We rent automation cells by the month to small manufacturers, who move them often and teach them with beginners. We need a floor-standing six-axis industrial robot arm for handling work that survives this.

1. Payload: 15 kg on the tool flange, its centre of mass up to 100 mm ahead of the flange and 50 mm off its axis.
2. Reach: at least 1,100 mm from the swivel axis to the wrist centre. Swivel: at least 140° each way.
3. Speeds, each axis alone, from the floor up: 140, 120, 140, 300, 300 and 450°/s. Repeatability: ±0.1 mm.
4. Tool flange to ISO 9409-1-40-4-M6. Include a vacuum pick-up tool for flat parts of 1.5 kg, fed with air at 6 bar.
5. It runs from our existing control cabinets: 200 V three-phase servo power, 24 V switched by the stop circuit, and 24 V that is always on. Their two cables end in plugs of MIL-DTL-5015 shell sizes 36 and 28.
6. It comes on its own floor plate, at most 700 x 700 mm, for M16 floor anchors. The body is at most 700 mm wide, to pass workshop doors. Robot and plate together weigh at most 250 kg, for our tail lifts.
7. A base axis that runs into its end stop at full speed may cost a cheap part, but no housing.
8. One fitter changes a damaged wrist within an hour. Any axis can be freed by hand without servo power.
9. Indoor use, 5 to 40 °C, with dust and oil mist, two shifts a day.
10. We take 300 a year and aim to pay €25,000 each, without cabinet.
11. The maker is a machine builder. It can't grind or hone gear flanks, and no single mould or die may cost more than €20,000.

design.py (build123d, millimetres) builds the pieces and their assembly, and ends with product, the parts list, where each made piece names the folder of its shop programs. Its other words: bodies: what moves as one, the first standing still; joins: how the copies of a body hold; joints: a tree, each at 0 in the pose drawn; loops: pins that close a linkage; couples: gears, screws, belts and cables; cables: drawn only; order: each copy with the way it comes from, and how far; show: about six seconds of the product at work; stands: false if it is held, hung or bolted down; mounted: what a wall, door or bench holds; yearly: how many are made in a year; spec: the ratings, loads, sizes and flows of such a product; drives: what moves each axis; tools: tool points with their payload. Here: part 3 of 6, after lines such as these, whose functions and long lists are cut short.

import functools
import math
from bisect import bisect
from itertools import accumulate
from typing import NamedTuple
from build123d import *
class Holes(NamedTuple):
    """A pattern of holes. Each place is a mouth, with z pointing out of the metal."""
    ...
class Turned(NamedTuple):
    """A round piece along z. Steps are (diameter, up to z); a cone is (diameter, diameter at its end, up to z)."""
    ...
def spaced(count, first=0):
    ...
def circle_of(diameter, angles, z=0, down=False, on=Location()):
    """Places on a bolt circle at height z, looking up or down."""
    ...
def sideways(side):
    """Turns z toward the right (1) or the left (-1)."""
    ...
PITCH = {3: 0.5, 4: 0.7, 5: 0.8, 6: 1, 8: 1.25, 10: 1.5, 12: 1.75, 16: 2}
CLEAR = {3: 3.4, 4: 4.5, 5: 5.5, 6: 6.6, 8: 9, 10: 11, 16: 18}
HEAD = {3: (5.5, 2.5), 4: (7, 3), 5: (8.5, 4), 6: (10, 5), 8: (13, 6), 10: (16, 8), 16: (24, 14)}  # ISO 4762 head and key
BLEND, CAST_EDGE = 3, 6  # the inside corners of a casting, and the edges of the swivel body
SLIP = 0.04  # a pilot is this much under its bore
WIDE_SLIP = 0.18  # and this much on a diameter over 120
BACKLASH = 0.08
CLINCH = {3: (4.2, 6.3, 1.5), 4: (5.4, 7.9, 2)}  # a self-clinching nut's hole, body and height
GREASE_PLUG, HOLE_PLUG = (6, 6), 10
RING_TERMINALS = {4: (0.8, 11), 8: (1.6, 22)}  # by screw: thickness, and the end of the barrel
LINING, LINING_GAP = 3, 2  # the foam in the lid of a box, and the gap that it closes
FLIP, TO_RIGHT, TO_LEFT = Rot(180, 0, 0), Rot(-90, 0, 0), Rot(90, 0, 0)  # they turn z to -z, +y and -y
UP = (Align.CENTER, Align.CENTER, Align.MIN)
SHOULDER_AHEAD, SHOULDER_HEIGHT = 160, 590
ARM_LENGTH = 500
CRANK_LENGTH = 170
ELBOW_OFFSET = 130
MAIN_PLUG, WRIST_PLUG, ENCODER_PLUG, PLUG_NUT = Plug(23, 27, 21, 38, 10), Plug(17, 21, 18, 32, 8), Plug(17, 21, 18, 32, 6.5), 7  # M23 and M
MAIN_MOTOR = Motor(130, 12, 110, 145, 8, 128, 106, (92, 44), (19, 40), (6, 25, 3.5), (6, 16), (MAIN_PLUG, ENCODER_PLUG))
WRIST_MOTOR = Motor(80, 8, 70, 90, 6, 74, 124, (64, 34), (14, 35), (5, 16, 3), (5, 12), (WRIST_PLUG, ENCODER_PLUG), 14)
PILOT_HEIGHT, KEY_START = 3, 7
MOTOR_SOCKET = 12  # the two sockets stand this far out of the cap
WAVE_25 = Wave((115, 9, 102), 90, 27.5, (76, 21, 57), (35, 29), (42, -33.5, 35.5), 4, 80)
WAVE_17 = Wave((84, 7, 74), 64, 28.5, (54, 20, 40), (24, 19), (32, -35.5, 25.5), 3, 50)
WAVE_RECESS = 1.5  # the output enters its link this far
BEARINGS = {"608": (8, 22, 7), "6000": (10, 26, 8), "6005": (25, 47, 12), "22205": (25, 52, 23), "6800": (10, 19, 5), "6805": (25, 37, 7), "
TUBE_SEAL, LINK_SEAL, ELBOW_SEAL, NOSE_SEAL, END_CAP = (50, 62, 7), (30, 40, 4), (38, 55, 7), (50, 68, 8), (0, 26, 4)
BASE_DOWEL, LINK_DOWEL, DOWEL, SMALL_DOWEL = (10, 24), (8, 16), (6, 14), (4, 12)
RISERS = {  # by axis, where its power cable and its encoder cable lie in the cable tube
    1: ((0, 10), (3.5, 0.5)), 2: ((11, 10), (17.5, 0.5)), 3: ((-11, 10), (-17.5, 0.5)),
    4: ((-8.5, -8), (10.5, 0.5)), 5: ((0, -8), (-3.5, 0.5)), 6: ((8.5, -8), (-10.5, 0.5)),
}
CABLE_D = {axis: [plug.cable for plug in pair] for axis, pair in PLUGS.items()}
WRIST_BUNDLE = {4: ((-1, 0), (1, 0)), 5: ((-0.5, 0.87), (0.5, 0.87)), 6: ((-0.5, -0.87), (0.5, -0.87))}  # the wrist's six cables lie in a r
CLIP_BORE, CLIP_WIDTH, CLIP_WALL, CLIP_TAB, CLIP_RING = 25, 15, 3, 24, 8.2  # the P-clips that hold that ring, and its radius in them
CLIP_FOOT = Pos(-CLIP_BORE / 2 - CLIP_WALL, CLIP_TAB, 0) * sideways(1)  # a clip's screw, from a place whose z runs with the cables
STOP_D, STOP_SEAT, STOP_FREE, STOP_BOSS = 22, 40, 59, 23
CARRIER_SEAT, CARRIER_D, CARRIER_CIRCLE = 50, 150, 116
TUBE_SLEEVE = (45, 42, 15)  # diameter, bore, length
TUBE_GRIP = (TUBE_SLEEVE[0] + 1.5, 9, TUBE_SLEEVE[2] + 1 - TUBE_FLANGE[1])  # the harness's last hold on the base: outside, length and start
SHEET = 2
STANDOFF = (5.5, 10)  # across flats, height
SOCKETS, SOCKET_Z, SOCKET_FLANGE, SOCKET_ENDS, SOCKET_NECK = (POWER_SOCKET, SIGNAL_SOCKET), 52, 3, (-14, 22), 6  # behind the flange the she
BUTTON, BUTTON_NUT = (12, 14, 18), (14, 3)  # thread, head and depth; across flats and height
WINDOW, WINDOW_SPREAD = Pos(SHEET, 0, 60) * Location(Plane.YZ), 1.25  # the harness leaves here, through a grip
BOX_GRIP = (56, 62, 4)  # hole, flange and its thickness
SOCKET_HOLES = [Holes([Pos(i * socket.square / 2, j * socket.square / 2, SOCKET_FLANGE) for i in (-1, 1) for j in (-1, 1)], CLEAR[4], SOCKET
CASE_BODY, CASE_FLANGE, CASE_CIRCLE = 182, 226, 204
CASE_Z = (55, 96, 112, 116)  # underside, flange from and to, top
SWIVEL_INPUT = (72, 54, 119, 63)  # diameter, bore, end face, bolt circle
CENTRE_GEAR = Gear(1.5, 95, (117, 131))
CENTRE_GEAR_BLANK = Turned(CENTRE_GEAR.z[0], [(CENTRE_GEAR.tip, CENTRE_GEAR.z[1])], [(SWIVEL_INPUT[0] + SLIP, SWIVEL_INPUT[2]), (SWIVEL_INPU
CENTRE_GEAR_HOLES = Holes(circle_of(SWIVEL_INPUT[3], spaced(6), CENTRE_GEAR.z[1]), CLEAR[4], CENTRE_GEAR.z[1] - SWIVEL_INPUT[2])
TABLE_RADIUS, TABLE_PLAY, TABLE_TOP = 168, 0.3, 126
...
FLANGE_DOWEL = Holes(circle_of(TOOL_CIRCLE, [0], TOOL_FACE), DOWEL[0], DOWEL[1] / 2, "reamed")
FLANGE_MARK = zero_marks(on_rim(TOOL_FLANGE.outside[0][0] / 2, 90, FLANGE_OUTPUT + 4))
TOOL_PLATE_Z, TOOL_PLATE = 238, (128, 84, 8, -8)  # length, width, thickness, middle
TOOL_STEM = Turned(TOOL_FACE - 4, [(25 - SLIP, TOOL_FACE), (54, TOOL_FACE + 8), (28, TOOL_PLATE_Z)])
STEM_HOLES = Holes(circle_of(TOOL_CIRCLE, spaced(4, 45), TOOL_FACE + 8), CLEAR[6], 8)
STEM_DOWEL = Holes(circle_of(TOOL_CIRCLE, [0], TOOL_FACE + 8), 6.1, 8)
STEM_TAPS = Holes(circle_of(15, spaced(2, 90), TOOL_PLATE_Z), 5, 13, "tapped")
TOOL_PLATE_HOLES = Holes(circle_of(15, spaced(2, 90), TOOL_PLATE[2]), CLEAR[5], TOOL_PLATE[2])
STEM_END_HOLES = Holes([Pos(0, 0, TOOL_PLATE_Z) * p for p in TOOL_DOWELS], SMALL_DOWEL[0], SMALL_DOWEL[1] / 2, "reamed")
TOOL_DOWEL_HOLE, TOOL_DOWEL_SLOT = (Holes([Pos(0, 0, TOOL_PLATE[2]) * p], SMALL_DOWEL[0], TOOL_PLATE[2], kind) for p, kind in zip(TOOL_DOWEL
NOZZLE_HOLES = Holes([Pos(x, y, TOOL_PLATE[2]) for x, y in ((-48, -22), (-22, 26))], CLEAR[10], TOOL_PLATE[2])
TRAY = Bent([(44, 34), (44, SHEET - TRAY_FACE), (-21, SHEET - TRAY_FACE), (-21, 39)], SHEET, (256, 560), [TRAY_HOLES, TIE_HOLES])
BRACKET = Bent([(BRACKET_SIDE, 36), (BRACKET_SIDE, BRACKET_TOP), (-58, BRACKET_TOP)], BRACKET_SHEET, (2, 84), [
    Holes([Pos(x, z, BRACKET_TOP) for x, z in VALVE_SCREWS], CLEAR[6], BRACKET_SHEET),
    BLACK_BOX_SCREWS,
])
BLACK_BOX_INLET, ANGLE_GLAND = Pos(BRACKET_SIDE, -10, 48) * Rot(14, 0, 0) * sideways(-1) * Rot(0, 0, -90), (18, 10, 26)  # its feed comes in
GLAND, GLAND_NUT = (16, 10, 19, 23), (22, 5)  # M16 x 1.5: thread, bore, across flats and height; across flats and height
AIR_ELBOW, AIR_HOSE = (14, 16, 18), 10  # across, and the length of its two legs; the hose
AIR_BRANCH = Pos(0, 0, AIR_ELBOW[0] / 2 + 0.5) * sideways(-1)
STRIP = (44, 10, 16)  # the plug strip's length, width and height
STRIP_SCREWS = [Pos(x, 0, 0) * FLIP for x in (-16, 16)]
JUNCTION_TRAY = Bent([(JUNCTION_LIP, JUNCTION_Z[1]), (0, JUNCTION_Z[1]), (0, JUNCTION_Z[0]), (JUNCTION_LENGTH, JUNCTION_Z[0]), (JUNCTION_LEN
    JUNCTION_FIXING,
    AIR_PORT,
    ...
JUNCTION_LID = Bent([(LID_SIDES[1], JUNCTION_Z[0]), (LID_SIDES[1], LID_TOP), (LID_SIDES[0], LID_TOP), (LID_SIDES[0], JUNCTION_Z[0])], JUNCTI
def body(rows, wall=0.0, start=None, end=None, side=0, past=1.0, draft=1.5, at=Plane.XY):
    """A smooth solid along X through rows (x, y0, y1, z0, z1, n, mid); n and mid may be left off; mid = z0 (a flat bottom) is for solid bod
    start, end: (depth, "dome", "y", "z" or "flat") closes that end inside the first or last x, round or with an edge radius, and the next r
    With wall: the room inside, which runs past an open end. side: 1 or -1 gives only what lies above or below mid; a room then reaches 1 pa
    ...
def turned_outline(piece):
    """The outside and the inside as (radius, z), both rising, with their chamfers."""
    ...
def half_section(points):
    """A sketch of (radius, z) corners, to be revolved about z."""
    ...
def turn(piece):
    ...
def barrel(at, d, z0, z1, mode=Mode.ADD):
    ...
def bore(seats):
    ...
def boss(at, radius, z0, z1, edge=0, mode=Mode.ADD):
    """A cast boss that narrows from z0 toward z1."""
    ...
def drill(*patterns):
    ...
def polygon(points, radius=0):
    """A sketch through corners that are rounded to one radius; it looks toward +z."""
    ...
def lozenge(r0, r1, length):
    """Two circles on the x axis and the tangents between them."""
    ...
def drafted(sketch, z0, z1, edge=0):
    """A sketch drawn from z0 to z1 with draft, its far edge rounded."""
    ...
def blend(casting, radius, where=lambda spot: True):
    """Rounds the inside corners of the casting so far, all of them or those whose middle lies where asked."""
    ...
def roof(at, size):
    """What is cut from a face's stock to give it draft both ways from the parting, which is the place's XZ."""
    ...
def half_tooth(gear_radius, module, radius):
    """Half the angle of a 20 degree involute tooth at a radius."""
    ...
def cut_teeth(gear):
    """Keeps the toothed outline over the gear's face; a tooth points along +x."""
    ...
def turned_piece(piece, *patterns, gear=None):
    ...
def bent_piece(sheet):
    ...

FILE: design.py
def drum_shape(wall, bottom):
    """The swivel's drum with its two pods and the scooped block between them; with a wall, the room inside."""
    (x0, z0), (x1, z1) = POD_SLOPE
    (ya, za), (yb, zb), (yc, zc) = SCOOP
    inner, far = POD_INNER + wall, DRUM_RADIUS + 20
    half = [(x1 - wall, 100), (x1 - wall, z1 - wall / 3), (x0 - 0.7 * wall, z0 - wall), (inner, z0 + 1 - wall), (inner, DECK - wall)]
    outline = polygon(half + [(-x, z) for x, z in half[::-1]])
    outline = outline.fillet_2d(12 - wall, [v for v in outline.vertices() if abs(v.X) > inner + 1 or v.Y > DECK])
    outline = outline.fillet_2d(3 + wall, [v for v in outline.vertices() if abs(v.Y - DECK + wall) < 1e-6])
    a, b, c = [(y + 0.8 * wall, z - 0.8 * wall) for y, z in ((ya + 4, za + 16), (yb, zb), (yc - 8, zc - 2))]
    scoop = Plane.YZ * Face(Wire([Edge.make_three_point_arc(a, b, c), Edge.make_line(c, (c[0], a[1])), Edge.make_line((c[0], a[1]), a)]))
    with BuildPart(mode=Mode.PRIVATE) as block:
        with Locations((0, yc + wall, NAME_BLOCK_BOTTOM + wall)):
            Box(2 * (POD_INNER - wall), 70, DECK - NAME_BLOCK_BOTTOM - 2 * wall - 20, align=(Align.CENTER, Align.MIN, Align.MIN))
        extrude(scoop, inner, both=True, mode=Mode.SUBTRACT)
        if not wall:
            fillet([edge for edge in block.edges() if min(v.Y for v in edge.vertices()) < yc + 1], CAST_EDGE)
    with BuildPart() as drum:
        barrel(Rot(0, 0, 80), 2 * (DRUM_RADIUS - wall), bottom, POD_TOP + 10)
        extrude(Plane.XZ * outline, far, both=True, mode=Mode.INTERSECT)
        pods = []
        if not wall:  # the pods get round edges by themselves, and then join what lies between them
            pod = drum.part.solid().split(Plane.YZ.offset(inner))
            pod = pod.fillet(CAST_EDGE, [edge for edge in pod.edges() if max(v.Z for v in edge.vertices()) > DECK and abs(math.hypot((edge @ 0.5).X, (edge @ 0.5).Y) - DRUM_RADIUS) < 0.01])
            pods = [pod, pod.mirror(Plane.YZ)]
            with Locations((0, 0, bottom)):
                Box(2 * (inner + 3 * CAST_EDGE), 2 * far, DECK + 3 - bottom, align=UP, mode=Mode.INTERSECT)
        extrude(scoop, far if pods else inner, both=True, mode=Mode.SUBTRACT)
        add([block.part, *pods])
    return drum.part


def column_shape(stock):
    """The right column with its rib, lifting lug and shoulder head."""
    side = Location(Plane.YZ)
    ahead, above, radius, _, lug_x = LUG
    (y0, z0), (y1, z1), thick, out = COLUMN_RIB
    corner = HEAD_FLATS / 2 / math.cos(math.pi / 8)
    with BuildPart() as column:
        add(side * drafted(polygon(COLUMN_OUTLINE, 14), *COLUMN_X, 4))
        add(side * drafted(polygon(COLUMN_POCKET, 16), COLUMN_X[1] + 1, COLUMN_X[1] - COLUMN_POCKET_DEPTH, 5), mode=Mode.SUBTRACT)
        sections = [Plane.XY.offset(z) * polygon([(COLUMN_X[1] - 8, y - 1), (x, y + 1), (x, y + thick - 1), (COLUMN_X[1] - 8, y + thick + 1)], 3) for x, y, z in ((out, y0, z0 - 8), (COLUMN_X[1] - 1, y1, z1))]
        loft(sections)
        octagon = polygon([Vector(corner + 1, 0).rotate(Axis.Z, a) for a in spaced(8, 22.5)], 26)
        add(side * Pos(SHOULDER_AHEAD, SHOULDER_HEIGHT, 0) * drafted(octagon, HEAD_X[0], HEAD_X[1] + stock))
        lug = Pos(SHOULDER_AHEAD + ahead, SHOULDER_HEIGHT + above, 0) * Rot(0, 0, -112) * lozenge(radius, radius + 16, 50)
        add(side * drafted(lug, *lug_x, 5))
        barrel(Pos(*POD_BOSS[:2], 0), 2 * POD_BOSS[2], POD_TOP - 5, POD_BOSS[3])
        barrel(SHOULDER_AT * sideways(1), REDUCER_FLANGE - 6, HEAD_X[1] + 10, HEAD_STEP + 3, Mode.SUBTRACT)
        barrel(SHOULDER_AT * sideways(1), REDUCER_BODY - 5, *HEAD_X, Mode.SUBTRACT)
    return column.part


def stop_boss_outline():
    """A round boss and the web that joins it to the head."""
    web = REDUCER_FLANGE / 2 + 3 - SHOULDER_STOP_RADIUS
    with BuildSketch(mode=Mode.PRIVATE) as outline:
        with BuildLine():
            Polyline((0, STOP_BOSS), (web, STOP_BOSS), (web, -STOP_BOSS), (0, -STOP_BOSS))
            ThreePointArc((0, -STOP_BOSS), (STOP_BOSS, 0), (0, STOP_BOSS))
        make_face()
    return outline.sketch.face()


def swivel_casting(stock=0):
    with BuildPart() as swivel:
        add(drum_shape(0, DRUM_BOTTOM - stock))
        column = column_shape(stock)
        add([column, column.mirror(Plane.YZ)])
        dog = polygon([(DOG[2], -DOG[1] / 2), (DOG[3], -DOG[1] / 2), (DOG[3], DOG[1] / 2), (DOG[2], DOG[1] / 2)], 4)
        add(sideways(-1) * drafted(dog, DRUM_RADIUS - 5, DOG[0], 2))
        blend(swivel, BLEND, lambda spot: spot.X < 5 - DRUM_RADIUS or POD_TOP - 3 < spot.Z < POD_BOSS[3] and spot.Y < -40)
        blend(swivel, BLEND, lambda spot: SHOULDER_HEIGHT - 88 < spot.Z < SHOULDER_HEIGHT - 40 and abs(spot.X) > HEAD_STEP + 10)
        for stop in SHOULDER_STOPS:
            add(stop * drafted(stop_boss_outline(), 0, HEAD_X[0] - COLUMN_X[1]))
        add(drum_shape(DRUM_WALL, TABLE_TOP + 12), mode=Mode.SUBTRACT)
        barrel(Location(), 2 * DRUM_RIM, DRUM_BOTTOM - 10, TABLE_TOP + 13, Mode.SUBTRACT)
        for angle in (*TABLE_ANGLES, TABLE_DOWEL_ANGLE):
            extrude(Rot(0, 0, angle) * Pos(TABLE_CIRCLE / 2, 0, DRUM_BOTTOM) * polygon([(-12, -12), (20, -17), (20, 17), (-12, 12)], 4), 31)
        with BuildSketch(Plane.XY.offset(DECK + 1)):
            with Locations((0, HATCH[2])):
                RectangleRounded(*HATCH[:2], HATCH[3])
            with Locations((0, -HATCH[1] / 2)):
                Rectangle(HATCH[0], HATCH[1], mode=Mode.SUBTRACT)
            Circle(HATCH[0] / 2)
        extrude(amount=-DRUM_WALL - 2, mode=Mode.SUBTRACT)
    return swivel.part


def make_swivel_body():
    with BuildPart() as swivel:
        add(swivel_casting())
        bore(SWIVEL_SEATS)
        drill(TABLE_TAPS, HEAD_TAPS, LUG_EYES, COVER_TAPS, ENTRY_TAPS, EYE_TAPS, DRUM_DOWEL_HOLE, SHOULDER_STOP_HOLES, SHOULDER_STOP_TAPS, GREASE_TAPS, NAME_BLOCK_TAP, SWIVEL_MARKS)
    return swivel.part


def dome_shell(wall):
    """The dome with its hood; with a wall, the room inside."""
    width, front, height, edge = HOOD
    radius, top = DOME_RADIUS - wall, DOME_HEIGHT - wall
    with BuildPart() as shape:
        with BuildSketch(Plane.XZ):
            with BuildLine():
                Spline((radius, 0), (0.72 * radius, 0.66 * top), (0, top), tangents=[(-0.15, 1), (-1, 0)])
                Polyline((0, top), (0, 0), (radius, 0))
            make_face()
        revolve(axis=Axis.Z)
        hood = polygon([(wall - width / 2, 4 + wall), (width / 2 - wall, 4 + wall), (width / 2 - wall, front - wall), (wall - width / 2, front - wall)], 26 - wall)
        add(drafted(hood, 0, height - wall - 3, edge - wall))
    return shape.part


def dome_casting():
    with BuildPart() as cover:
        add(dome_shell(0))
        with BuildSketch():
            with Locations((0, 29)):
                RectangleRounded(2 * DOME_RADIUS - 2, 222, 16)
            Circle(DOME_RADIUS + 1)
            Rectangle(2 * POD_INNER - 6, 400, mode=Mode.INTERSECT)
        extrude(amount=COVER_FLANGE)
        add(dome_shell(COVER_WALL), mode=Mode.SUBTRACT)
        with Locations(Pos(0, 0, -DECK) * ENTRY_AT):
            Box(*[size + 2 * ENTRY_PLAY for size in ENTRY[:2]], ENTRY[2] + ENTRY_PLAY, align=UP, mode=Mode.SUBTRACT)
    return cover.part


def make_dome_cover():
    with BuildPart() as cover:
        add(dome_casting())
        drill(COVER_HOLES)
    return cover.part

def make_centre_gear():
    return turned_piece(CENTRE_GEAR_BLANK, CENTRE_GEAR_HOLES, gear=CENTRE_GEAR)


def set_screw_hole(axis):
    hub, shaft = PINION_BLANKS[axis].outside[0][0], PINION_MOTORS[axis].shaft[0]
    return Holes([Pos(0, hub / 2, SET_SCREW_Z) * TO_RIGHT], SET_SCREW[0], (hub - shaft) / 2 + 1, "tapped through")


def keyway_top(shaft, key):
    return shaft / 2 - key[2] + key[0] + 0.3


def cut_keyway(shaft, key, z0, z1):
    with Locations((0, 0, z0)):
        Box(keyway_top(shaft, key), key[0], z1 - z0, align=(Align.MIN, Align.CENTER, Align.MIN), mode=Mode.SUBTRACT)


def key_outline(key):
    with BuildSketch(mode=Mode.PRIVATE) as outline:
        SlotOverall(key[1], key[0])
    return outline.sketch.face()


def cut_key_seat(at, key):
    extrude(at * key_outline(key), key[0], mode=Mode.SUBTRACT)


def pinion(axis):
    with BuildPart() as part:
        turn(PINION_BLANKS[axis])
        cut_keyway(PINION_MOTORS[axis].shaft[0], PINION_MOTORS[axis].key, 0, PINIONS[axis].z[1])
        drill(set_screw_hole(axis))
        cut_teeth(PINIONS[axis])
    return part.part


def make_swivel_pinion():
    return pinion(1)


def make_motor_plate():
    return turned_piece(MOTOR_PLATE, PLATE_SCREW_HOLES, PLATE_MOTOR_TAPS, GREASE_WAYS, PLATE_PLUGS)


# ---------------------------------------------------------------- lower arm and parallel link
@functools.cache
def arm_skin():
    return body(ARM_ROWS, start=(62, "y"), end=(41, "y"))


@functools.cache
def arm_room():
    room = body(ARM_ROOM, draft=0).fuse(Solid.make_cylinder(ARM_WINDOW / 2, FORK_ROOT + 110, Plane((-90, *ARM_WINDOW_AT), z_dir=(1, 0, 0))))
    room += SIDE_WINDOW * Solid.make_cylinder(ARM_WINDOW / 2, SIDE_PAD[1] + 10)
    return room - TO_LEFT * Pos(0, 0, PIN_FACE - PIN_DEPTH - 6) * Solid.make_cylinder(PIN_BOSS, PIN_DEPTH)  # the shoulder bearing's boss


def horn_shape():
    rim = [Vector(HORN_RADIUS, 0).rotate(Axis.Z, a) for a in (HORN_ANGLES[0], sum(HORN_ANGLES) / 2, HORN_ANGLES[1])]
    sector = Face(Wire([Edge.make_line((0, 0), rim[0]), Edge.make_three_point_arc(*rim), Edge.make_line(rim[2], (0, 0))]))
    sector = sector.fillet_2d(5, [v for v in sector.vertices() if v.X > 1])
    slab = polygon([(ARM_FLANGE[0] - 20, HORN_Y[0]), (2 * HORN_RADIUS, HORN_Y[0]), (2 * HORN_RADIUS, HORN_Y[1]), (ARM_FLANGE[0] - 20, HORN_Y[1])])
    with BuildPart(mode=Mode.PRIVATE) as horn:
        add([drafted(slab, 0, side * HORN_RADIUS) for side in (-1, 1)])
        extrude(Plane.XZ * sector, LINK_FACE, dir=(0, 1, 0), mode=Mode.INTERSECT)
    return horn.part


def arm_casting(stock=0):
    """The arm's outer body; its room is cored."""
    radius, inner = ARM_FLANGE
    disc = lambda r, z0, z1: Solid.revolve(half_section([(0, z0 - 3), (r, z0), (r, z1), (0, z1)]), 360, Axis.Z)
    pad = lambda r, z0, z1: disc(r, z0, z1 + stock) - roof(Pos(0, 0, z1 + stock), 2 * r + 2) if stock else disc(r, z0, z1)
    with BuildPart() as arm:
        add(arm_skin())
        add(TO_RIGHT * pad(radius, inner, LINK_FACE))
        add(horn_shape())
        add(TO_LEFT * pad(PIN_PAD, 32, PIN_FACE))
        for side in (TO_RIGHT, TO_LEFT):
            add(Pos(ARM_LENGTH, 0, 0) * side * pad(FORK_PAD, FORK_GAP - 9, FORK_FACE))
        add(Pos(SIDE_WINDOW.position) * TO_RIGHT * (disc(SIDE_PAD[0], 44, SIDE_PAD[1]) - roof(Pos(0, 0, SIDE_PAD[1]), 2 * SIDE_PAD[0] + 2)))
        rib = Pos(ARM_CLIP.position.X, 0, 0) * polygon([(x * CLIP_RIB[0] / 2, y) for x, y in ((-1.6, 50), (1.6, 50), (1, CLIP_PAD + 2.5), (-1, CLIP_PAD + 2.5))], 3)
        add([drafted(rib, 0, z) for z in CLIP_RIB[1:]])
        boss(BUFFER_TAPS.places[0], FOREARM_BUFFER[0] / 2 + 1, -12, 0)
        gap = polygon([(FORK_ROOT - 2, -FORK_GAP - 2), (ARM_LENGTH + 90, -FORK_GAP - 2), (ARM_LENGTH + 90, FORK_GAP + 2), (FORK_ROOT - 2, FORK_GAP + 2)], 16)
        add([drafted(gap, 70, -1), drafted(gap, -70, 1)], mode=Mode.SUBTRACT)
    return arm.part


def make_lower_arm():
    with BuildPart() as arm:
        add(arm_casting())
        add(arm_room(), mode=Mode.SUBTRACT)
        bore(ARM_SEATS)
        drill(ARM_TAPS, FORK_TAPS, RETAINER_TAPS, ARM_DOWEL_SLOT, ARM_CLIP_TAP, BUFFER_TAPS, ARM_MARK)
    return arm.part


def crank_casting(stock=0):
    with BuildPart() as crank:
        boss(Location(), CRANK_HUB, CRANK_INNER - stock, LINK_FACE + stock)
        add(drafted(lozenge(CRANK_HUB - 12, CRANK_BOSS - 3, CRANK_LENGTH), CRANK_INNER - stock, CRANK_WEB[1], 4))
        boss(Pos(CRANK_LENGTH, 0, 0), CRANK_BOSS, CRANK_INNER - stock, CRANK_BOSS_END + stock)
        boss(Location(), 21, LINK_FACE + stock + 1, CRANK_INNER - stock - 1, mode=Mode.SUBTRACT)
        blend(crank, BLEND)
    return crank.part


def make_crank():
    with BuildPart() as crank:
        add(crank_casting())
        bore(CRANK_SEATS)
        drill(CRANK_TAPS, CRANK_SCREW_HOLE, CRANK_DOWEL_SLOT, CRANK_MARK)
    return crank.part


def rod_casting(stock=0):
    with BuildPart() as rod:
        add(body(ROD_ROWS))
        for eye in ROD_EYES:
            for side in (-1, 1):
                boss(eye, EYE_RADIUS, 0, side * (EYE_HALF + stock))
                boss(eye, 18, side * 20, 0, mode=Mode.SUBTRACT)
        blend(rod, BLEND)
    return rod.part


def make_link_rod():
    with BuildPart() as rod:
        add(rod_casting())
        bore(ROD_SEATS)
        drill(ROD_TAPS)
    return rod.part


def make_shoulder_pin():
    return turned_piece(SHOULDER_PIN)


def make_bearing_retainer():
    return turned_piece(RETAINER, RETAINER_HOLES)


def make_link_pin():
    return turned_piece(LINK_PIN, LINK_PIN_TAP)


def make_tail_pin():
    return turned_piece(TAIL_PIN, TAIL_PIN_TAP)


def make_tail_washer():
    with BuildPart() as washer:
        Cylinder(TAIL_WASHER[0] / 2, TAIL_WASHER[1], align=UP)
        drill(TAIL_WASHER_HOLE)
    return washer.part


def make_link_cap():
    return turned_piece(LINK_CAP, LINK_CAP_HOLES)


def make_elbow_pin():
    return turned_piece(ELBOW_PIN, ELBOW_PIN_TAPS)


def make_elbow_cap():
    return turned_piece(ELBOW_CAP, ELBOW_CAP_HOLES)


def shim_outline(bore_d, outside):
    """Half a ring."""
    with BuildSketch(mode=Mode.PRIVATE) as half:
        Circle(outside / 2)
        Circle(bore_d / 2 + 0.25, mode=Mode.SUBTRACT)
        with Locations((0, 0.5)):
            Rectangle(2 * outside, outside, align=(Align.CENTER, Align.MAX), mode=Mode.SUBTRACT)
    return half.sketch.face()


def make_elbow_shim():
    with BuildPart() as shim:
        extrude(shim_outline(ELBOW_PIN_D, ELBOW_FLANGE), ELBOW_SHIM)
        drill(SHIM_HOLES)
    return shim.part


# ---------------------------------------------------------------- elbow housing and forearm
def gearbox_shape(wall, rear, front):
    def outline(half, z):
        sketch = Face(Wire.make_polygon([(x, y, z) for x, y in half + [(-x, y) for x, y in half[-2:0:-1]]]))
        sketch = Face(sketch.outer_wire().offset_2d(-wall, Kind.INTERSECTION)) if wall else sketch
        return sketch.fillet_2d(14 - wall, [v for v in sketch.vertices() if abs(v.X) > 1]).outer_wire()

    return Solid.make_loft([outline(REAR_OUTLINE, rear), outline(REAR_OUTLINE, GEARBOX_WAIST), outline(FRONT_OUTLINE, GEARBOX_FRONT - 18), *([outline(FRONT_OUTLINE, front)] if front > GEARBOX_FRONT - 18 else [])], ruled=True)


def elbow_casting(stock=0):
    across = Location(Plane.YZ)
    on_tail = lambda off, along: tuple((TAIL_LINE * Pos(0, off, along)).position)[1:]
    with BuildPart() as housing:
        add(gearbox_shape(0, GEARBOX_REAR - stock, GEARBOX_FRONT + stock))
        web = polygon([(60, WEB_TOE[1]), WEB_TOE, (ELBOW_OFFSET + 14, 28), on_tail(-20, 40), on_tail(-18, CRANK_LENGTH), on_tail(28, CRANK_LENGTH), on_tail(52, 132), on_tail(50, 100), (84, GEARBOX_REAR + 5), (60, GEARBOX_REAR + 5)], 6)
        cross_web = polygon([(60, -11), (ELBOW_OFFSET, -11), (ELBOW_OFFSET, 11), (60, 11)])
        for side, tail_end in zip((-1, 1), TAIL_X):
            add(across * drafted(web, 0, side * TAIL_WEB, 3))
            add(across * drafted(cross_web, 0, side * (LUG_HALF - 5)))
            boss(ELBOW_AT * sideways(side), LUG_RADIUS + 1, 0, LUG_HALF + stock)
            boss(TAIL_AT * sideways(side), TAIL_RADIUS + 1, 0, abs(tail_end) + stock)
        blend(housing, BLEND - 1, lambda spot: spot.Z < -80)
        half, z0, z1, face = TOP_PAD
        pad = polygon([(-half, -70), (-half, face - stock), (0, face - 1.3 * stock), (half, face - stock), (half, -70)])
        extrude(Pos(0, 0, z0) * pad, z1 - z0)
        boss(JUNCTION_AT * sideways(1), JUNCTION_PAD[2], -JUNCTION_PAD[3] + 2, stock)
        add(across * drafted(polygon([on_tail(off, along) for off, along in ((16, 122), (40, 130), (26, 154), (0, 144))]), 2, TAIL_X[1] - 3))
        add(gearbox_shape(GEARBOX_WALL, GEARBOX_REAR + GEARBOX_BACK, GEARBOX_FRONT - 18), mode=Mode.SUBTRACT)
        blend(housing, BLEND, lambda spot: abs(spot.Z - GEARBOX_REAR - GEARBOX_BACK) < 0.1 and spot.Y < 70)
        barrel(Location(), GEARBOX_BORE - 6, GEARBOX_WAIST, GEARBOX_FRONT + 10, Mode.SUBTRACT)
        for place in MOTOR_PLACES.values():
            barrel(place, WRIST_MOTOR.pilot - 6, -GEARBOX_BACK - 1, 10, Mode.SUBTRACT)
        barrel(ELBOW_AT * sideways(1), ELBOW_CORE, -LUG_HALF - 10, LUG_HALF + 10, Mode.SUBTRACT)
    return housing.part


def make_elbow_housing():
    with BuildPart() as housing:
        add(elbow_casting())
        bore(ELBOW_SEATS)
        drill(WRIST_MOTOR_TAPS, FOREARM_TAPS, JUNCTION_TAPS, VALVE_TAPS, GEARBOX_NIPPLE, GEARBOX_PLUG, LUG_PLUGS, GEARBOX_DOWEL_HOLE, TAIL_PIN_HOLE, TAIL_LOCK_TAP, CLIP_TAP)
    return housing.part


def forearm_casting(stock=0):
    sleeve, flange, end = GEARBOX_BORE / 2 - WIDE_SLIP / 2 + stock, FOREARM_FLANGE[0] / 2, NOSE[2] + stock
    outside = [(sleeve, SLEEVE_END - stock), (sleeve, GEARBOX_FRONT + 1), (FOREARM_SKIN[0][0] / 2, GEARBOX_FRONT + 1), *[(d / 2, z) for d, z in FOREARM_SKIN], (NOSE[0] / 2, end)]
    inside = [(FOREARM_CORE[0][0] / 2, SLEEVE_END - stock), *[(d / 2, z) for d, z in FOREARM_CORE], (FOREARM_CORE[-1][0] / 2, end)]
    skin, room = (half_section([(0, points[0][1]), *points, (0, end)]) for points in (outside, inside))
    faired = lambda sketch: sketch.fillet_2d(20, [v for v in sketch.vertices() if 200 < v.Z < NOSE[1]])
    with BuildPart() as forearm:
        revolve(faired(skin), Axis.Z)
        faces = (Pos(0, 0, GEARBOX_FRONT - 1.4 * stock) * FLIP, Pos(0, 0, FOREARM_FLANGE[1] + 1.4 * stock))
        ring = Solid.revolve(half_section([(r, face.position.Z) for r, face in zip((55, flange + stock, flange + stock, 55), (faces[0], *faces, faces[1]))]), 360, Axis.Z)
        add(ring - [roof(face * Rot(0, 0, 90), 2 * flange + 10) for face in faces] if stock else ring)
        for z in TRAY_SCREWS:
            tall = -TRAY_FACE + stock
            add(Pos(0, 0, z) * TO_LEFT * Solid.revolve(half_section([(0, 34.5), (12, 33), (10, tall), (0, tall + stock / 5)]), 360, Axis.Z))
        blend(forearm, BLEND, lambda spot: spot.Z > TRAY_SCREWS[0] - 20)
        revolve(faired(room), Axis.Z, mode=Mode.SUBTRACT)
    return forearm.part


def make_forearm():
    with BuildPart() as forearm:
        add(forearm_casting())
        bore(FOREARM_SEATS)
        barrel(Pos(0, 0, NOSE_CLIP[1]), NOSE_CLIP[0], 0, NOSE_CLIP[2] + 0.15, Mode.SUBTRACT)
        drill(FOREARM_HOLES, FOREARM_DOWEL_HOLE, SLEEVE_TAPS, TRAY_TAPS, FOREARM_MARK, COLLAR_WAY)
    return forearm.part


def make_roll_pinion():
    return pinion(4)


def make_bend_pinion():
    return pinion(5)


def make_flange_pinion():
    return pinion(6)


def make_roll_wheel():
    return turned_piece(WHEEL_BLANKS[4], ROLL_WHEEL_HOLES, gear=WHEELS[4])


def keyed_wheel(axis):
    with BuildPart() as wheel:
        turn(WHEEL_BLANKS[axis])
        cut_keyway(WHEEL_SHAFTS[axis], WHEEL_KEY, *WHEELS[axis].z)
        cut_teeth(WHEELS[axis])
    return wheel.part


def make_bend_wheel():
    return keyed_wheel(5)


def make_flange_wheel():
    return keyed_wheel(6)


def make_roll_hub():
    with BuildPart() as hub:
        turn(ROLL_HUB)
        with Locations((0, 0, TUBE_SEAT_END - HUB_SLIT)):
            Box(2 * COLLAR[0], TUBE_KEY[0], HUB_SLIT, align=UP, mode=Mode.SUBTRACT)
        drill(ROLL_HUB_HOLES)
    return hub.part


def make_outer_tube():
    with BuildPart() as tube:
        turn(OUTER_TUBE)
        cut_key_seat(TUBE_KEY_SEAT, TUBE_KEY)
    return tube.part


def make_wrist_hub():
    return turned_piece(WRIST_HUB, WRIST_HUB_HOLES, HUB_DOWEL_HOLE, LOCK_WAYS, LOCK_TAPS, HUB_MARK)


def make_middle_tube():
    with BuildPart() as tube:
        turn(MIDDLE_TUBE)
        cut_key_seat(WHEEL_KEY_SEATS[5], WHEEL_KEY)
    return tube.part


def make_central_shaft():
    d, depth = CENTRE_HOLE
    with BuildPart() as shaft:
        turn(CENTRAL_SHAFT)
        cut_key_seat(WHEEL_KEY_SEATS[6], WHEEL_KEY)
        with Locations((0, 0, CENTRAL_SHAFT.start)):
            Cone(d / 2, 0, depth, align=UP, mode=Mode.SUBTRACT)
    return shaft.part


# ---------------------------------------------------------------- wrist
def wrist_casting(stock=0):
    with BuildPart() as wrist:
        barrel(sideways(1), 2 * BARREL_RADIUS, -BARREL_LEFT - stock, BEND_OUTPUT + WAVE_RECESS + stock)
        neck = [(d / 2, z - stock * (z == NECK_END)) for d, z in NECK_SKIN]
        revolve(half_section([(0, neck[0][1]), *neck, (0, neck[-1][1])]), Axis.Z)
        blend(wrist, BLEND)
        barrel(sideways(1), MITRE_ROOM[0] - 5, -MITRE_ROOM[1] + 2, BEND_SEAT, Mode.SUBTRACT)
        barrel(sideways(-1), CARTRIDGE_D - 5, 0, BEND_SEAT, Mode.SUBTRACT)
        barrel(Location(), MITRE_ROOM[0] - 6, NECK_END - 10, 0, Mode.SUBTRACT)
    return wrist.part


def make_wrist_body():
    with BuildPart() as wrist:
        add(wrist_casting())
        bore(WRIST_SEATS)
        drill(BARREL_HOLES, NECK_TAPS, NECK_DOWEL_HOLE, WRIST_CLAMP, WRIST_PLUGS, WRIST_MARK)
    return wrist.part

def tilt_casting(stock=0):
    along = sideways(-1)  # its x is the tool's axis
    with BuildPart() as housing:
        extrude(along * Pos(0, 0, CHEEK_X[0] - 1) * lozenge(*CHEEK_RADII, UPPER_Z), CHEEK_X[1] - CHEEK_X[0] + 1 + stock)
        extrude(along * Pos(0, 0, 1 - RING_INNER) * lozenge(WAVE_25.flange[0] / 2, BRIDGE_RADIUS + 2, UPPER_Z), RING_INNER - 1 - BEND_RING - stock)
        gap = [(-CHEEK_X[0], 0), (-CHEEK_X[0] - 1.3, 60), (RING_INNER + 1.3, 60), (RING_INNER, 0)]  # drafted both ways
        extrude(polygon(gap + [(x, -y) for x, y in gap[2:0:-1]]), 2 * UPPER_Z, both=True, mode=Mode.SUBTRACT)
        barrel(along * Pos(UPPER_Z, 0, 0), 2 * BRIDGE_RADIUS, -RING_INNER - 2, CHEEK_X[0] + 2)
        nose = WAVE_17.flange[0] / 2
        revolve(half_section([(0, NOSE_START - 14), (nose - 20, NOSE_START - 12), (nose, NOSE_START + 2), (nose, FLANGE_SEAT + stock), (0, FLANGE_SEAT + stock)]), Axis.Z)
        barrel(sideways(1), WAVE_25.body - 5, RING_INNER - 2, BEND_SEAT, Mode.SUBTRACT)
        barrel(along, BEARINGS["6909"][1] - 8, 0, BEND_SEAT + 5, Mode.SUBTRACT)
        barrel(along * Pos(UPPER_Z, 0, 0), CARTRIDGE_D - 5, 0, BEND_SEAT + 5, Mode.SUBTRACT)
        barrel(Location(), WAVE_17.body - 5, FLANGE_SEAT - WAVE_17.depth + 1, FLANGE_SEAT + 10, Mode.SUBTRACT)
        barrel(Location(), UPPER_ROOM[0] + 6, UPPER_ROOM[1], FLANGE_SEAT, Mode.SUBTRACT)
    return housing.part


def make_tilt_housing():
    with BuildPart() as housing:
        add(tilt_casting())
        bore({**TILT_SEATS, "spot face": [CLAMP_SPOT]})
        drill(RING_TAPS, NOSE_TAPS, CHEEK_TAPS, IDLER_HOLE, TILT_CLAMP, TILT_PLUGS, TILT_MARKS)
    return housing.part


def make_side_cover():
    flange, height, crown, room, depth, edge = SIDE_COVER
    outline = lambda inset: lozenge(CHEEK_RADII[0] - inset, CHEEK_RADII[1] - inset, UPPER_Z)
    with BuildPart() as cover:
        extrude(outline(crown), height)
        fillet(cover.faces().sort_by(Axis.Z)[-1].edges(), edge)
        extrude(outline(0), flange)
        extrude(outline(room), depth, mode=Mode.SUBTRACT)
        drill(SIDE_COVER_HOLES, SIDE_COVER_PLUGS)
    return cover.part


def make_bend_cover():
    outside, inside = turned_outline(BEND_COVER)
    with BuildPart() as cover:
        with BuildSketch(Plane.XZ):
            with BuildLine():
                Polyline(outside[-1], *inside[::-1], *outside[:-1])
                RadiusArc(*outside[-2:], -BEND_COVER.crown)
            make_face()
        revolve(axis=Axis.Z)
        drill(BEND_COVER_HOLES)
    return cover.part


def make_bearing_cartridge():
    return turned_piece(CARTRIDGE)


def make_cross_shaft():
    return turned_piece(CROSS_SHAFT)


def make_side_gear():
    return turned_piece(SIDE_GEAR_BLANK, gear=SIDE_GEAR)


def make_idler_gear():
    return turned_piece(IDLER_BLANK, gear=IDLER)


def make_idler_pin():
    return turned_piece(IDLER_PIN)


def make_bend_shaft():
    return turned_piece(BEND_SHAFT, BEND_SHAFT_HOLES)


def make_bend_shim():
    with BuildPart() as shim:
        extrude(shim_outline(WAVE_25.shaft[1], WAVE_25.input[0]), BEND_SHIM)
        drill(BEND_SHIM_HOLES)
    return shim.part


def make_flange_shaft():
    return turned_piece(FLANGE_SHAFT, FLANGE_SHAFT_HOLES)


def make_tool_flange():
    return turned_piece(TOOL_FLANGE, FLANGE_HOLES, FLANGE_TAPS, FLANGE_DOWEL, FLANGE_MARK)


# ---------------------------------------------------------------- tool, boxes and tray
def make_tool_stem():
    return turned_piece(TOOL_STEM, STEM_HOLES, STEM_DOWEL, STEM_TAPS, STEM_END_HOLES)


def tool_plate_outline():
    length, width, _, middle = TOOL_PLATE
    return polygon([(middle + i * length / 2, j * width / 2) for i, j in ((-1, -1), (1, -1), (1, 1), (-1, 1))], 8)


def make_tool_plate():
    with BuildPart() as plate:
        extrude(tool_plate_outline(), TOOL_PLATE[2])
        drill(TOOL_PLATE_HOLES, TOOL_DOWEL_HOLE, TOOL_DOWEL_SLOT, NOZZLE_HOLES)
    return plate.part


def make_conduit_tray():
    return bent_piece(TRAY)


def make_valve_bracket():
    return bent_piece(BRACKET)


def make_junction_tray():
    return bent_piece(JUNCTION_TRAY)


def make_junction_lid():
    return bent_piece(JUNCTION_LID)


# ---------------------------------------------------------------- bought parts
def hexagon(across):
    return polygon([Vector(across / math.sqrt(3), 0).rotate(Axis.Z, a) for a in spaced(6, 30)])


def make_ring(bore_d, outside, width):
    return turned_piece(Turned(0, [(outside, width)], [(bore_d, width)], 0.3))


@functools.cache
def make_cap_screw(d, length):
    head, key = HEAD[d]
    tip = 0.6 * PITCH[d]
    with BuildPart() as screw:
        revolve(half_section([(0, -length), (d / 2 - tip, -length), (d / 2, tip - length), (d / 2, 0), (head / 2, 0), (head / 2, 0.9 * d), (0.45 * head, d), (0, d)]), Axis.Z)
        extrude(Pos(0, 0, d) * hexagon(key), -0.55 * d, mode=Mode.SUBTRACT)
    return screw.part


def make_set_screw(d, length):
    with BuildPart() as screw:
        revolve(half_section([(0, -length), (0.38 * d, -length), (d / 2, 0.12 * d - length), (d / 2, 0), (0, 0)]), Axis.Z)
        extrude(hexagon(d / 2), -0.39 * length, mode=Mode.SUBTRACT)
    return screw.part


def make_lock_screw():
    """A set screw with a dog point, ISO 4028."""
    (d, length), (dog, point) = LOCK_SCREW, LOCK_DOG
    with BuildPart() as screw:
        turn(Turned(-length, [(dog, point - length), (d, 0)], edge=0.3))
        extrude(hexagon(d / 2), -3, mode=Mode.SUBTRACT)
    return screw.part


def make_clamp_collar():
    bore_d, outside, width = COLLAR
    with BuildPart() as collar:
        turn(Turned(-width / 2, [(outside, width / 2)], [(bore_d, width / 2)]))
        Box(outside, COLLAR_SLIT, width, align=(Align.MIN, Align.CENTER, Align.CENTER), mode=Mode.SUBTRACT)
        barrel(COLLAR_SCREW, HEAD[8][0] + 0.5, 0, outside, Mode.SUBTRACT)
        drill(Holes([COLLAR_SCREW], CLEAR[8], COLLAR_SCREW.position.Y), COLLAR_THREAD._replace(depth=outside))
    return collar.part


def make_key(size):
    """A parallel key, DIN 6885 A."""
    with BuildPart() as key:
        extrude(key_outline(size), size[0])
        chamfer(key.edges().filter_by(Axis.Z, reverse=True), size[0] / 20)
    return key.part


def key_seat(motor):
    _, length, depth = motor.key
    return Pos(motor.shaft[0] / 2 - depth, 0, -KEY_START - length / 2) * sideways(1)


def make_inner_ring(size):
    bore_d, outside, width = BEARINGS[size]
    return make_ring(bore_d, bore_d + 0.32 * (outside - bore_d), width)


def make_outer_ring(size):
    bore_d, outside, width = BEARINGS[size]
    return make_ring(bore_d + 0.32 * (outside - bore_d) + 0.6, outside, width)


def race_diameters(size):
    """Over the inner ring, inside the outer ring, and over the balls or rollers."""
    bore_d, outside, _ = BEARINGS[size]
    return [bore_d + share * (outside - bore_d) for share in (0.3, 0.66, 0.78)]


def make_inner_race(size):
    """Where one ring of a bearing slides in its seat, the balls or rollers locate it; they are drawn as one band on the inner ring."""
    (bore_d, _, width), (land, _, band) = BEARINGS[size], race_diameters(size)
    return turned_piece(Turned(0, [(land, width / 4), (band, 3 * width / 4), (land, width)], [(bore_d, width)], 0.15))


def make_outer_race(size):
    (_, outside, width), (_, land, band) = BEARINGS[size], race_diameters(size)
    return turned_piece(Turned(0, [(outside, width)], [(land, width / 4 - 0.05), (band + 0.2, 3 * width / 4 + 0.05), (land, width)], 0.15))


def make_taper_cup():
    return turned_piece(Turned(0, [(BEARINGS["32006"][1], 13)], [(44.2, 51.6, 13)], 0.3))


def make_taper_cone():
    bore_d, _, width = BEARINGS["32006"]
    return turned_piece(Turned(0, [(38, 2), (45, 51.3, 13), (42, width)], [(bore_d, width)], 0.3))


def make_shaft_seal(size):
    shaft, outside, width = size
    r, room = shaft / 2, (outside - shaft) / 2
    case = [(r + a * room, b * width) for a, b in ((0.93, 0), (1, 0.1), (1, 0.9), (0.93, 1), (0.72, 1), (0.72, 0.28))]
    lip = [(r + a * width, b * width) for a, b in ((0.3, 0.28), (0.36, 0.9), (0.23, 0.95), (0, 0.72), (0.2, 0.28), (0.22, 0))]
    with BuildPart() as seal:
        revolve(half_section(case + lip), Axis.Z)
    return seal.part


def make_end_cap():
    _, outside, width = END_CAP
    return turned_piece(Turned(0, [(outside, width)], [(0, 1.5), (outside - 3, width)], 0.3))


def make_o_ring(bore_d, cord):
    with BuildPart() as o_ring:
        Torus((bore_d + cord) / 2, cord / 2)
    return o_ring.part


def make_circlip(size, width):
    groove, _, thickness = size
    with BuildPart() as clip:
        with BuildSketch():
            Circle(groove / 2)
            with Locations((0, -width / 5)):
                Circle(groove / 2 - 0.8 * width, mode=Mode.SUBTRACT)
            Rectangle(groove / 5, groove, align=(Align.CENTER, Align.MAX), mode=Mode.SUBTRACT)
        extrude(amount=thickness)
    return clip.part


def make_shaft_clip(groove, thickness, width):
    with BuildPart() as clip:
        with BuildSketch():
            with Locations((0, width / 8)):
                Circle(groove / 2 + 0.875 * width)
            Circle(groove / 2, mode=Mode.SUBTRACT)
            Rectangle(groove / 5, groove, align=(Align.CENTER, Align.MAX), mode=Mode.SUBTRACT)
        extrude(amount=thickness)
    return clip.part


def make_shim_ring(bore_d, outside, thickness):
    """DIN 988: its bore is over, and its outside under, the named size."""
    with BuildPart() as shim:
        with BuildSketch():
            Circle(outside / 2 - 0.05)
            Circle(bore_d / 2 + 0.05, mode=Mode.SUBTRACT)
        extrude(amount=thickness)
    return shim.part


def make_spacer_ring():
    return make_ring(20 + SLIP, LINK_SEAL[0], LINK_BEARING_Z[0])


def make_spacer_sleeve(length):
    return make_ring(10 + 2 * SLIP, 13, length)


def cable_holes(spots, top, depth):
    """A hole for each (diameter, x, y)."""
    return [Holes([Pos(x, y, top)], d, depth) for d, x, y in spots]


def make_cable_grip():
    outside, length, radius = ARM_GRIP
    spots = [(d, radius * x, radius * y) for axis, pair in WRIST_BUNDLE.items() for d, (x, y) in zip(CABLE_D[axis], pair)]
    return turned_piece(Turned(0, [(outside, length)], edge=1), *cable_holes(spots, length, length))


def make_box_grip():
    hole, flange, thickness = BOX_GRIP
    spots = [(d, WINDOW_SPREAD * x, -WINDOW_SPREAD * y) for axis, pair in RISERS.items() for d, (x, y) in zip(CABLE_D[axis], pair)]
    return turned_piece(Turned(-SHEET - thickness, [(flange, -SHEET), (hole, 0), (flange, thickness)], edge=1), *cable_holes(spots, thickness, SHEET + 2 * thickness))


def make_tube_grip():
    outside, length, _ = TUBE_GRIP
    spots = [(d, x, y) for axis, pair in RISERS.items() for d, (x, y) in zip(CABLE_D[axis], pair)]
    return turned_piece(Turned(0, [(outside, length)], edge=1), *cable_holes(spots, length, length))


def make_entry_frame():
    """The two halves and their split rubber inserts are drawn in one."""
    with BuildPart() as entry:
        Box(*ENTRY, align=UP)
        fillet(entry.edges().filter_by(Axis.Z), 2)
        drill(ENTRY_HOLES, *[Holes([Pos(x, ENTRY[1] / 2, z) * TO_RIGHT], d, ENTRY[1]) for axis, pair in ENTRY_PORTS.items() for d, (x, z) in zip(CABLE_D[axis], pair)])
    return entry.part


def make_plug(plug):
    """The nut is drawn in one with the shell, and the contacts are left out."""
    top, branch = plug.rise + plug.d / 2 - 1, Pos(0, 0, plug.rise) * sideways(1)
    with BuildPart() as shell:
        turn(Turned(-PLUG_NUT, [(plug.d, 5), (plug.d - 2, top)], [(plug.thread, 1), (plug.thread - 4, 5), (0, top)], 1))
        barrel(branch, plug.d - 5, 0, plug.leg)
        barrel(branch, plug.cable, plug.d / 2, plug.leg, Mode.SUBTRACT)
    return shell.part


def make_cable_sleeve():
    d, bore_d, length = TUBE_SLEEVE
    return turned_piece(Turned(-length, [(d, 0), (d + 4, 2)], [(bore_d, 2)]))


def make_p_clip():
    """The band is drawn in one with its lining."""
    outside = CLIP_BORE / 2 + CLIP_WALL
    with BuildPart() as clip:
        with BuildSketch():
            Circle(outside)
            with Locations((-outside, 0)):
                Rectangle(2, CLIP_TAB + 8, align=(Align.MIN, Align.MIN))
            Circle(CLIP_BORE / 2, mode=Mode.SUBTRACT)
        extrude(amount=CLIP_WIDTH / 2, both=True)
        drill(Holes([CLIP_FOOT * Pos(0, 0, 2)], CLEAR[6], 2))
    return clip.part


def make_lining(lid):
    """Foam over the whole inside of a lid; the edges of the box press into it."""
    (right, low), (_, top), (left, _), _ = lid.corners
    span = lambda inset: polygon([(left + inset, low), (right - inset, low), (right - inset, top - inset), (left + inset, top - inset)])
    outside = span(lid.thickness)
    outside = outside.fillet_2d(lid.thickness, [v for v in outside.vertices() if v.Y > low + 1])
    with BuildPart() as lining:
        extrude(Plane.XZ.offset(-lid.y[0]) * (outside - span(lid.thickness + LINING)), lid.y[1] - lid.y[0], dir=(0, 1, 0))
        drill(lid.holes[0]._replace(depth=lid.thickness + LINING))
    return lining.part


def make_buffer(d, height):
    """A rubber buffer on an M8 stud."""
    return turned_piece(Turned(-BUFFER_STUD, [(8, 0), (d, height)], edge=1))


def make_clinch_nut(d):
    shank, outside, height = CLINCH[d]
    return turned_piece(Turned(-0.9, [(shank, 0), (outside, height)], [(d, height)], 0.05))


def make_hole_plug():
    """A rubber plug whose barb opens behind the sheet."""
    return turned_piece(Turned(-4.5, [(HOLE_PLUG - 0.5, HOLE_PLUG + 1.2, -SHEET - 0.1), (HOLE_PLUG + 0.4, 0), (HOLE_PLUG + 2, 1)], [(HOLE_PLUG - 2, 0), (0, 1)], 0.3))


def make_ring_terminal(d):
    """A crimp ring for a screw; its wire leaves along x."""
    thickness, end = RING_TERMINALS[d]
    with BuildPart() as terminal:
        with BuildSketch():
            Circle(d)
            Rectangle(1.75 * d, 0.85 * d, align=(Align.MIN, Align.CENTER))
            Circle(d / 2 + 0.15, mode=Mode.SUBTRACT)
        extrude(amount=thickness)
        with BuildSketch(Plane.YZ.offset(end - 1.2 * d)):
            with Locations((0, d / 2 - 0.01)):
                Circle(d / 2 - 0.02)
                Circle(0.3 * d, mode=Mode.SUBTRACT)
        extrude(amount=1.2 * d)
    return terminal.part


def make_dowel(d, length):
    return turned_piece(Turned(0, [(d, length)], edge=d / 10))


def make_grease_nipple():
    with BuildPart() as nipple:
        turn(Turned(-5.5, [(6, 3), (4.9, 6), (6.5, 8), (6.5, 3.2, 10.5)]))
        extrude(hexagon(7), 3)
    return nipple.part


def make_grease_connector():
    with BuildPart() as connector:
        turn(Turned(-5, [(6, 0), (10, GREASE_CONNECTOR)], [(3, 5), (6, GREASE_CONNECTOR)]))
        extrude(hexagon(11) - Face(Wire.make_circle(4)), 5)
    return connector.part


def make_grease_bulkhead():
    """A wall fitting: its tube pushes in behind, and its nipple stands under a cap."""
    with BuildPart() as bulkhead:
        turn(Turned(-GREASE_CONNECTOR, [(10, 6), (8, 8), (12, 18)], [(6, -5), (0, 18)], 1))
        extrude(hexagon(14), 6)
    return bulkhead.part


def make_grease_outlet():
    """An open wall fitting: its tube pushes in behind, and a plug closes it in front."""
    top = OUTLET_THREAD.places[0].position.Z
    with BuildPart() as outlet:
        turn(Turned(-GREASE_CONNECTOR, [(10, 6), (11, top)], [(6, -5), (4, top)]))
        extrude(hexagon(14) - Face(Wire.make_circle(4)), 6)
        drill(OUTLET_THREAD)
    return outlet.part


def make_gland():
    """The seal and the dome nut are drawn in one with the body."""
    thread, bore_d, across, height = GLAND
    with BuildPart() as gland:
        turn(Turned(-8, [(thread, height - 6), (across - 1, across - 5, height)], [(bore_d, height)]))
        for z, length in ((0, 5), (8, height - 14)):
            extrude(Pos(0, 0, z) * (hexagon(across) - Face(Wire.make_circle(thread / 2 - 1))), length)
    return gland.part


def make_angle_gland():
    """Its cable leaves along x."""
    (thread, bore_d, across, _), (d, rise, leg) = GLAND, ANGLE_GLAND
    branch = Pos(0, 0, rise) * sideways(1)
    with BuildPart() as gland:
        turn(Turned(-8, [(thread, 0), (d + 1, 2 * rise)], [(bore_d + 1, rise + bore_d / 2 + 1), (0, 2 * rise)], 1))
        barrel(branch, d - 2, d / 3, leg)
        extrude(branch * Pos(0, 0, leg - 11) * Rot(0, 0, 30) * hexagon(d), 8)
        barrel(branch, bore_d, 0, leg, Mode.SUBTRACT)
    return gland.part


def make_nut(thread, across, height):
    with BuildPart() as nut:
        extrude(hexagon(across), height)
        Hole(thread / 2)
    return nut.part


def make_button():
    """Its plunger is drawn in one with its barrel."""
    thread, head, depth = BUTTON
    with BuildPart() as button:
        turn(Turned(-depth, [(thread - 1, -12), (thread, 0), (head, 1.5), (9, 2)], edge=0.3))
    return button.part


def make_air_elbow():
    """One tube leaves along z, the other along -x."""
    across, top, side = AIR_ELBOW
    with BuildPart() as elbow:
        turn(Turned(-6, [(4, 0), (across, top)], [(0, 2), (AIR_HOSE, top)]))
        barrel(AIR_BRANCH, across - 1, AIR_HOSE / 2 + 0.1, side)
        barrel(AIR_BRANCH, AIR_HOSE - 2, 0, side, Mode.SUBTRACT)
        barrel(AIR_BRANCH, AIR_HOSE, side - 10, side, Mode.SUBTRACT)
    return elbow.part


def make_plug_strip():
    """Four keyed plugs for the user's supply and signals."""
    length, width, height = STRIP
    with BuildPart() as strip:
        Box(*STRIP, align=UP)
        with BuildSketch(Plane.XY.offset(height)):
            with GridLocations(length / 4 - 1, 0, 4, 1):
                RectangleRounded(8, width - 3, 1)
        extrude(amount=-1, mode=Mode.SUBTRACT)
        drill(Holes(STRIP_SCREWS, 3, 7))
    return strip.part


def make_clip_pillar():
    across, height, stud = CLIP_PILLAR
    with BuildPart() as pillar:
        extrude(hexagon(across), height)
        barrel(Location(), 6, -stud, 0)
        drill(PILLAR_THREAD)
    return pillar.part


def make_standoff():
    with BuildPart() as standoff:
        extrude(hexagon(STANDOFF[0]), STANDOFF[1])
        Hole(1.5)
    return standoff.part


def make_socket(number):
    """A square-flange circular socket with its key."""
    d, flange, _, pins, _ = SOCKETS[number]
    floor = SOCKET_ENDS[1] - 12
    with BuildPart() as socket:
        turn(Turned(SOCKET_ENDS[0], [(d - SOCKET_NECK, 0), (d, SOCKET_ENDS[1])], [(0, floor), (d - 6, SOCKET_ENDS[1])]))
        with BuildSketch():
            RectangleRounded(flange, flange, 4)
        extrude(amount=SOCKET_FLANGE)
        with BuildSketch(Plane.XY.offset(floor)):
            for count, radius, pin in pins:
                with PolarLocations(radius, count, 180 / count):
                    Circle(pin / 2)
            with Locations((d / 2 - 3, 0)):
                Rectangle(3, 3)
        extrude(amount=9)
        drill(SOCKET_HOLES[number])
    return socket.part


def shaft_thread(motor):
    return Holes([Pos(0, 0, -motor.shaft[1]) * FLIP], *motor.tap)


def motor_holes(motor):
    return Holes(circle_of(motor.circle, spaced(4, 45), motor.plate), CLEAR[motor.screw], motor.plate)


def motor_inside(motor):
    """The stator's outside and bore, and where the stator and the brake lie."""
    return motor.body - 12, motor.body / 2, (motor.plate + 4, motor.length - 30), (motor.length - 26, motor.length - 6)


def make_motor_frame(motor):
    outside, _, stator, brake = motor_inside(motor)
    with BuildPart() as frame:
        with BuildSketch():
            RectangleRounded(motor.flange, motor.flange, motor.flange / 8)
        extrude(amount=motor.plate)
        barrel(Location(), motor.pilot, -PILOT_HEIGHT, 0)
        shell = lambda inset, mode=Mode.ADD: RectangleRounded(motor.body - 2 * inset, motor.body - 2 * inset, 0.28 * motor.body - inset, mode=mode)
        with BuildSketch(Plane.XY.offset(motor.plate)):
            shell(0)
        extrude(amount=motor.length - motor.plate)
        chamfer(frame.faces().sort_by(Axis.Z)[-1].edges(), 3)
        with BuildSketch(*[Plane.XY.offset(z) for z in (stator[0] + 6, brake[0])]):  # joints of the end shields
            shell(-1)
            shell(0.7, Mode.SUBTRACT)
        extrude(amount=1, mode=Mode.SUBTRACT)
        for place in motor_holes(motor).places:  # a channel down to each screw
            barrel(place, HEAD[motor.screw][0] + 2, 0, motor.length, Mode.SUBTRACT)
        barrel(Location(), outside, stator[0], brake[1], Mode.SUBTRACT)
        Hole(motor.shaft[0] / 2 + 3.05)
        drill(motor_holes(motor))
    return frame.part


def make_motor_stator(motor):
    outside, gap, (z0, z1), _ = motor_inside(motor)
    with BuildPart() as stator:
        turn(Turned(z0, [(outside - 8, z0 + 9), (outside, z1 - 9), (outside - 8, z1)], [(gap + 8, z0 + 9), (gap + 1, z1 - 9), (gap + 8, z1)], 2))
        with PolarLocations(gap / 2, 12):
            Box(5, 2.5, 2 * z1, mode=Mode.SUBTRACT)
    return stator.part


def make_motor_rotor(motor):
    _, gap, (z0, z1), _ = motor_inside(motor)
    (d, length), journal = motor.shaft, motor.shaft[0] + 6
    with BuildPart() as rotor:
        turn(Turned(-length, [(d, -PILOT_HEIGHT - 1), (journal, z0 + 9), (gap, z1 - 9), (journal, motor.length), (8, motor.length + 8), (motor.cap[0] / 2, motor.length + 10)]))
        cut_key_seat(key_seat(motor), motor.key)
        drill(shaft_thread(motor))
    return rotor.part


def make_motor_brake(motor):
    outside, _, _, (z0, z1) = motor_inside(motor)
    return turned_piece(Turned(z0, [(outside - 6, z0 + 3), (outside - 20, z0 + 6), (outside, z1)], [(motor.shaft[0] + 7, z1)]))


def motor_sockets(motor):
    """The mouths of the power socket and the encoder socket."""
    d, length = motor.cap
    return [Pos(side * d / 5, -d / 2 - MOTOR_SOCKET, motor.length + length / 2) * TO_LEFT for side in (-1, 1)]


def make_motor_encoder(motor):
    d, length = motor.cap
    with BuildPart() as cap:
        with BuildSketch(Plane.XY.offset(motor.length)) as outline:
            if motor.cap_corner:
                Rectangle(d, d)
                chamfer(outline.vertices(), motor.cap_corner)
            else:
                Circle(d / 2)
        extrude(amount=length)
        fillet(cap.faces().sort_by(Axis.Z)[-1].edges(), 5)
        for mouth, plug in zip(motor_sockets(motor), motor.plugs):
            barrel(mouth, plug.thread, -d / 3, 0)
            barrel(mouth, plug.thread - 3, -8, 0, Mode.SUBTRACT)
        barrel(Location(), d - 6, motor.length, motor.length + length - 3, Mode.SUBTRACT)
        barrel(Location(), d - 4, motor.length + 12, motor.length + 13.6)  # the encoder's board
        barrel(Location(), 10, motor.length + 12, motor.length + 13.6, Mode.SUBTRACT)
    return cap.part


def make_swivel_reducer_case():
    low, flange, seat, top = CASE_Z
    return turned_piece(Turned(low, [(CASE_BODY, flange), (CASE_FLANGE, seat), (CASE_BODY, top)], [(CARRIER_D + 0.1, low + 10), (CARRIER_D + 12, top - 10), (CARRIER_D + 0.1, top - 4), (SWIVEL_INPUT[0] + 0.1, top)], 1), CASE_HOLES, CASE_INLET)


def make_swivel_reducer_carrier():
    low, _, _, top = CASE_Z
    return turned_piece(Turned(CARRIER_SEAT, [(CARRIER_D, low + 10.1), (CARRIER_D + 11, top - 10.1), (CARRIER_D, top - 5)], [(SWIVEL_INPUT[1], low + 10), (SWIVEL_INPUT[0] + 0.1, top - 5)]), CARRIER_TAPS)


def make_swivel_reducer_input():
    return turned_piece(Turned(CASE_Z[0] + 10.1, [(SWIVEL_INPUT[0], SWIVEL_INPUT[2])], [(SWIVEL_INPUT[1], SWIVEL_INPUT[2])]), INPUT_TAPS)


def make_shoulder_reducer_case():
    low, top = HEAD_X[0], OUTPUT_Z[1] - 2
    return turned_piece(Turned(low, [(REDUCER_BODY, HEAD_STEP), (REDUCER_FLANGE - SLIP, REDUCER_SEAT), (REDUCER_BODY, top)], [(OUTPUT_D + 0.1, low + 10), (OUTPUT_D + 7, top - 10), (OUTPUT_D + 0.1, top)]),
                        Holes(circle_of(REDUCER_CIRCLE, REDUCER_ANGLES, REDUCER_SEAT), CLEAR[6], REDUCER_SEAT - HEAD_STEP))

def make_shoulder_reducer_output():
    low, top = OUTPUT_Z
    return turned_piece(Turned(low, [(OUTPUT_D, HEAD_X[0] + 10.1), (OUTPUT_D + 6, top - 12.1), (OUTPUT_D, top)], [(0, INPUT_GEAR.start - 2), (22.1, 117), (33, top)]),
                        OUTPUT_HOLES, Holes([OUTPUT_DOWEL * FLIP], LINK_DOWEL[0], LINK_DOWEL[1] / 2))


def make_shoulder_reducer_input():
    with BuildPart() as gear:
        turn(INPUT_GEAR)
        cut_keyway(MAIN_MOTOR.shaft[0], MAIN_MOTOR.key, SHAFT_END, MOTOR_FACE)
        drill(DRAW_HOLE)
    return gear.part


def wave_holes(wave):
    """The holes of the flange, and the threads of the output and the input."""
    return (Holes(circle_of(wave.flange[2], spaced(12), wave.flange[1]), CLEAR[wave.screw], wave.flange[1]),
            Holes(circle_of(wave.output[2], spaced(12), wave.output[1]), wave.screw, 1.5 * wave.screw, "blind"),
            Holes(circle_of(wave.input[2], spaced(6), wave.input[1], True), 3, 4.5, "blind"))


def make_wave_housing(wave):
    top = wave.output[1] - 2
    return turned_piece(Turned(-wave.depth, [(wave.body, 0), (wave.flange[0], wave.flange[1]), (wave.body, top)], [(wave.shaft[0] + 0.1, 2), (wave.output[0] + 0.1, top)], 0.8), wave_holes(wave)[0])


def make_wave_output(wave):
    return turned_piece(Turned(2.1, [(wave.output[0], wave.output[1])], [(wave.shaft[0] + 0.9, wave.output[1])]), wave_holes(wave)[1])


def make_wave_input(wave):
    top = wave.output[1] + 1
    return turned_piece(Turned(wave.input[1], [(wave.input[0], -wave.depth - 0.4), (wave.shaft[0], top)], [(wave.shaft[1], top)], 0.3), wave_holes(wave)[2])


def mitre_thread(hub, bore, screw, **_):
    return Holes([Pos(0, hub / 2, screw[1]) * TO_RIGHT], screw[0], (hub - bore) / 2 + 0.4)


def make_mitre_gear(module, teeth, face, back, hub, bore, seat, eye, screw):
    """A straight mitre gear with its cone's apex at the origin; a tooth points along +x."""
    cone = module * teeth / math.sqrt(2)
    toe = 1 - face / cone
    spot = lambda scale, height: (scale * (cone + height) / math.sqrt(2), scale * (cone - height) / math.sqrt(2))
    front, heel = spot(toe, -1.6 * module), spot(1, -2 * module)
    flank = []
    for height in (-1.25 * module, -0.5 * module, 0, 0.5 * module, 1.3 * module):
        half = math.pi * module / (2 * cone) - half_tooth(cone, module, cone + height) + BACKLASH / (4 * cone)
        r, z = spot(1, (cone + height) * math.cos(half) - cone)
        flank.append(Vector(r, (cone + height) * math.sin(half), z))
    gap = flank + [Vector(p.X, -p.Y, p.Z) for p in flank[::-1]]
    space = Solid.make_loft([Wire.make_polygon([p * scale for p in gap]) for scale in (toe - 0.05, 1.05)], ruled=True)
    with BuildPart() as gear:
        revolve(half_section([(eye / 2, front[1]), front, spot(toe, module), spot(1, module), heel, (hub / 2, heel[1]), (hub / 2, back), (bore / 2, back), *([(bore / 2, seat), (eye / 2, seat)] * (eye < bore))]), Axis.Z)
        add([Rot(0, 0, a) * space for a in spaced(teeth, 180 / teeth)], mode=Mode.SUBTRACT)
        drill(mitre_thread(hub, bore, screw))
    return gear.part
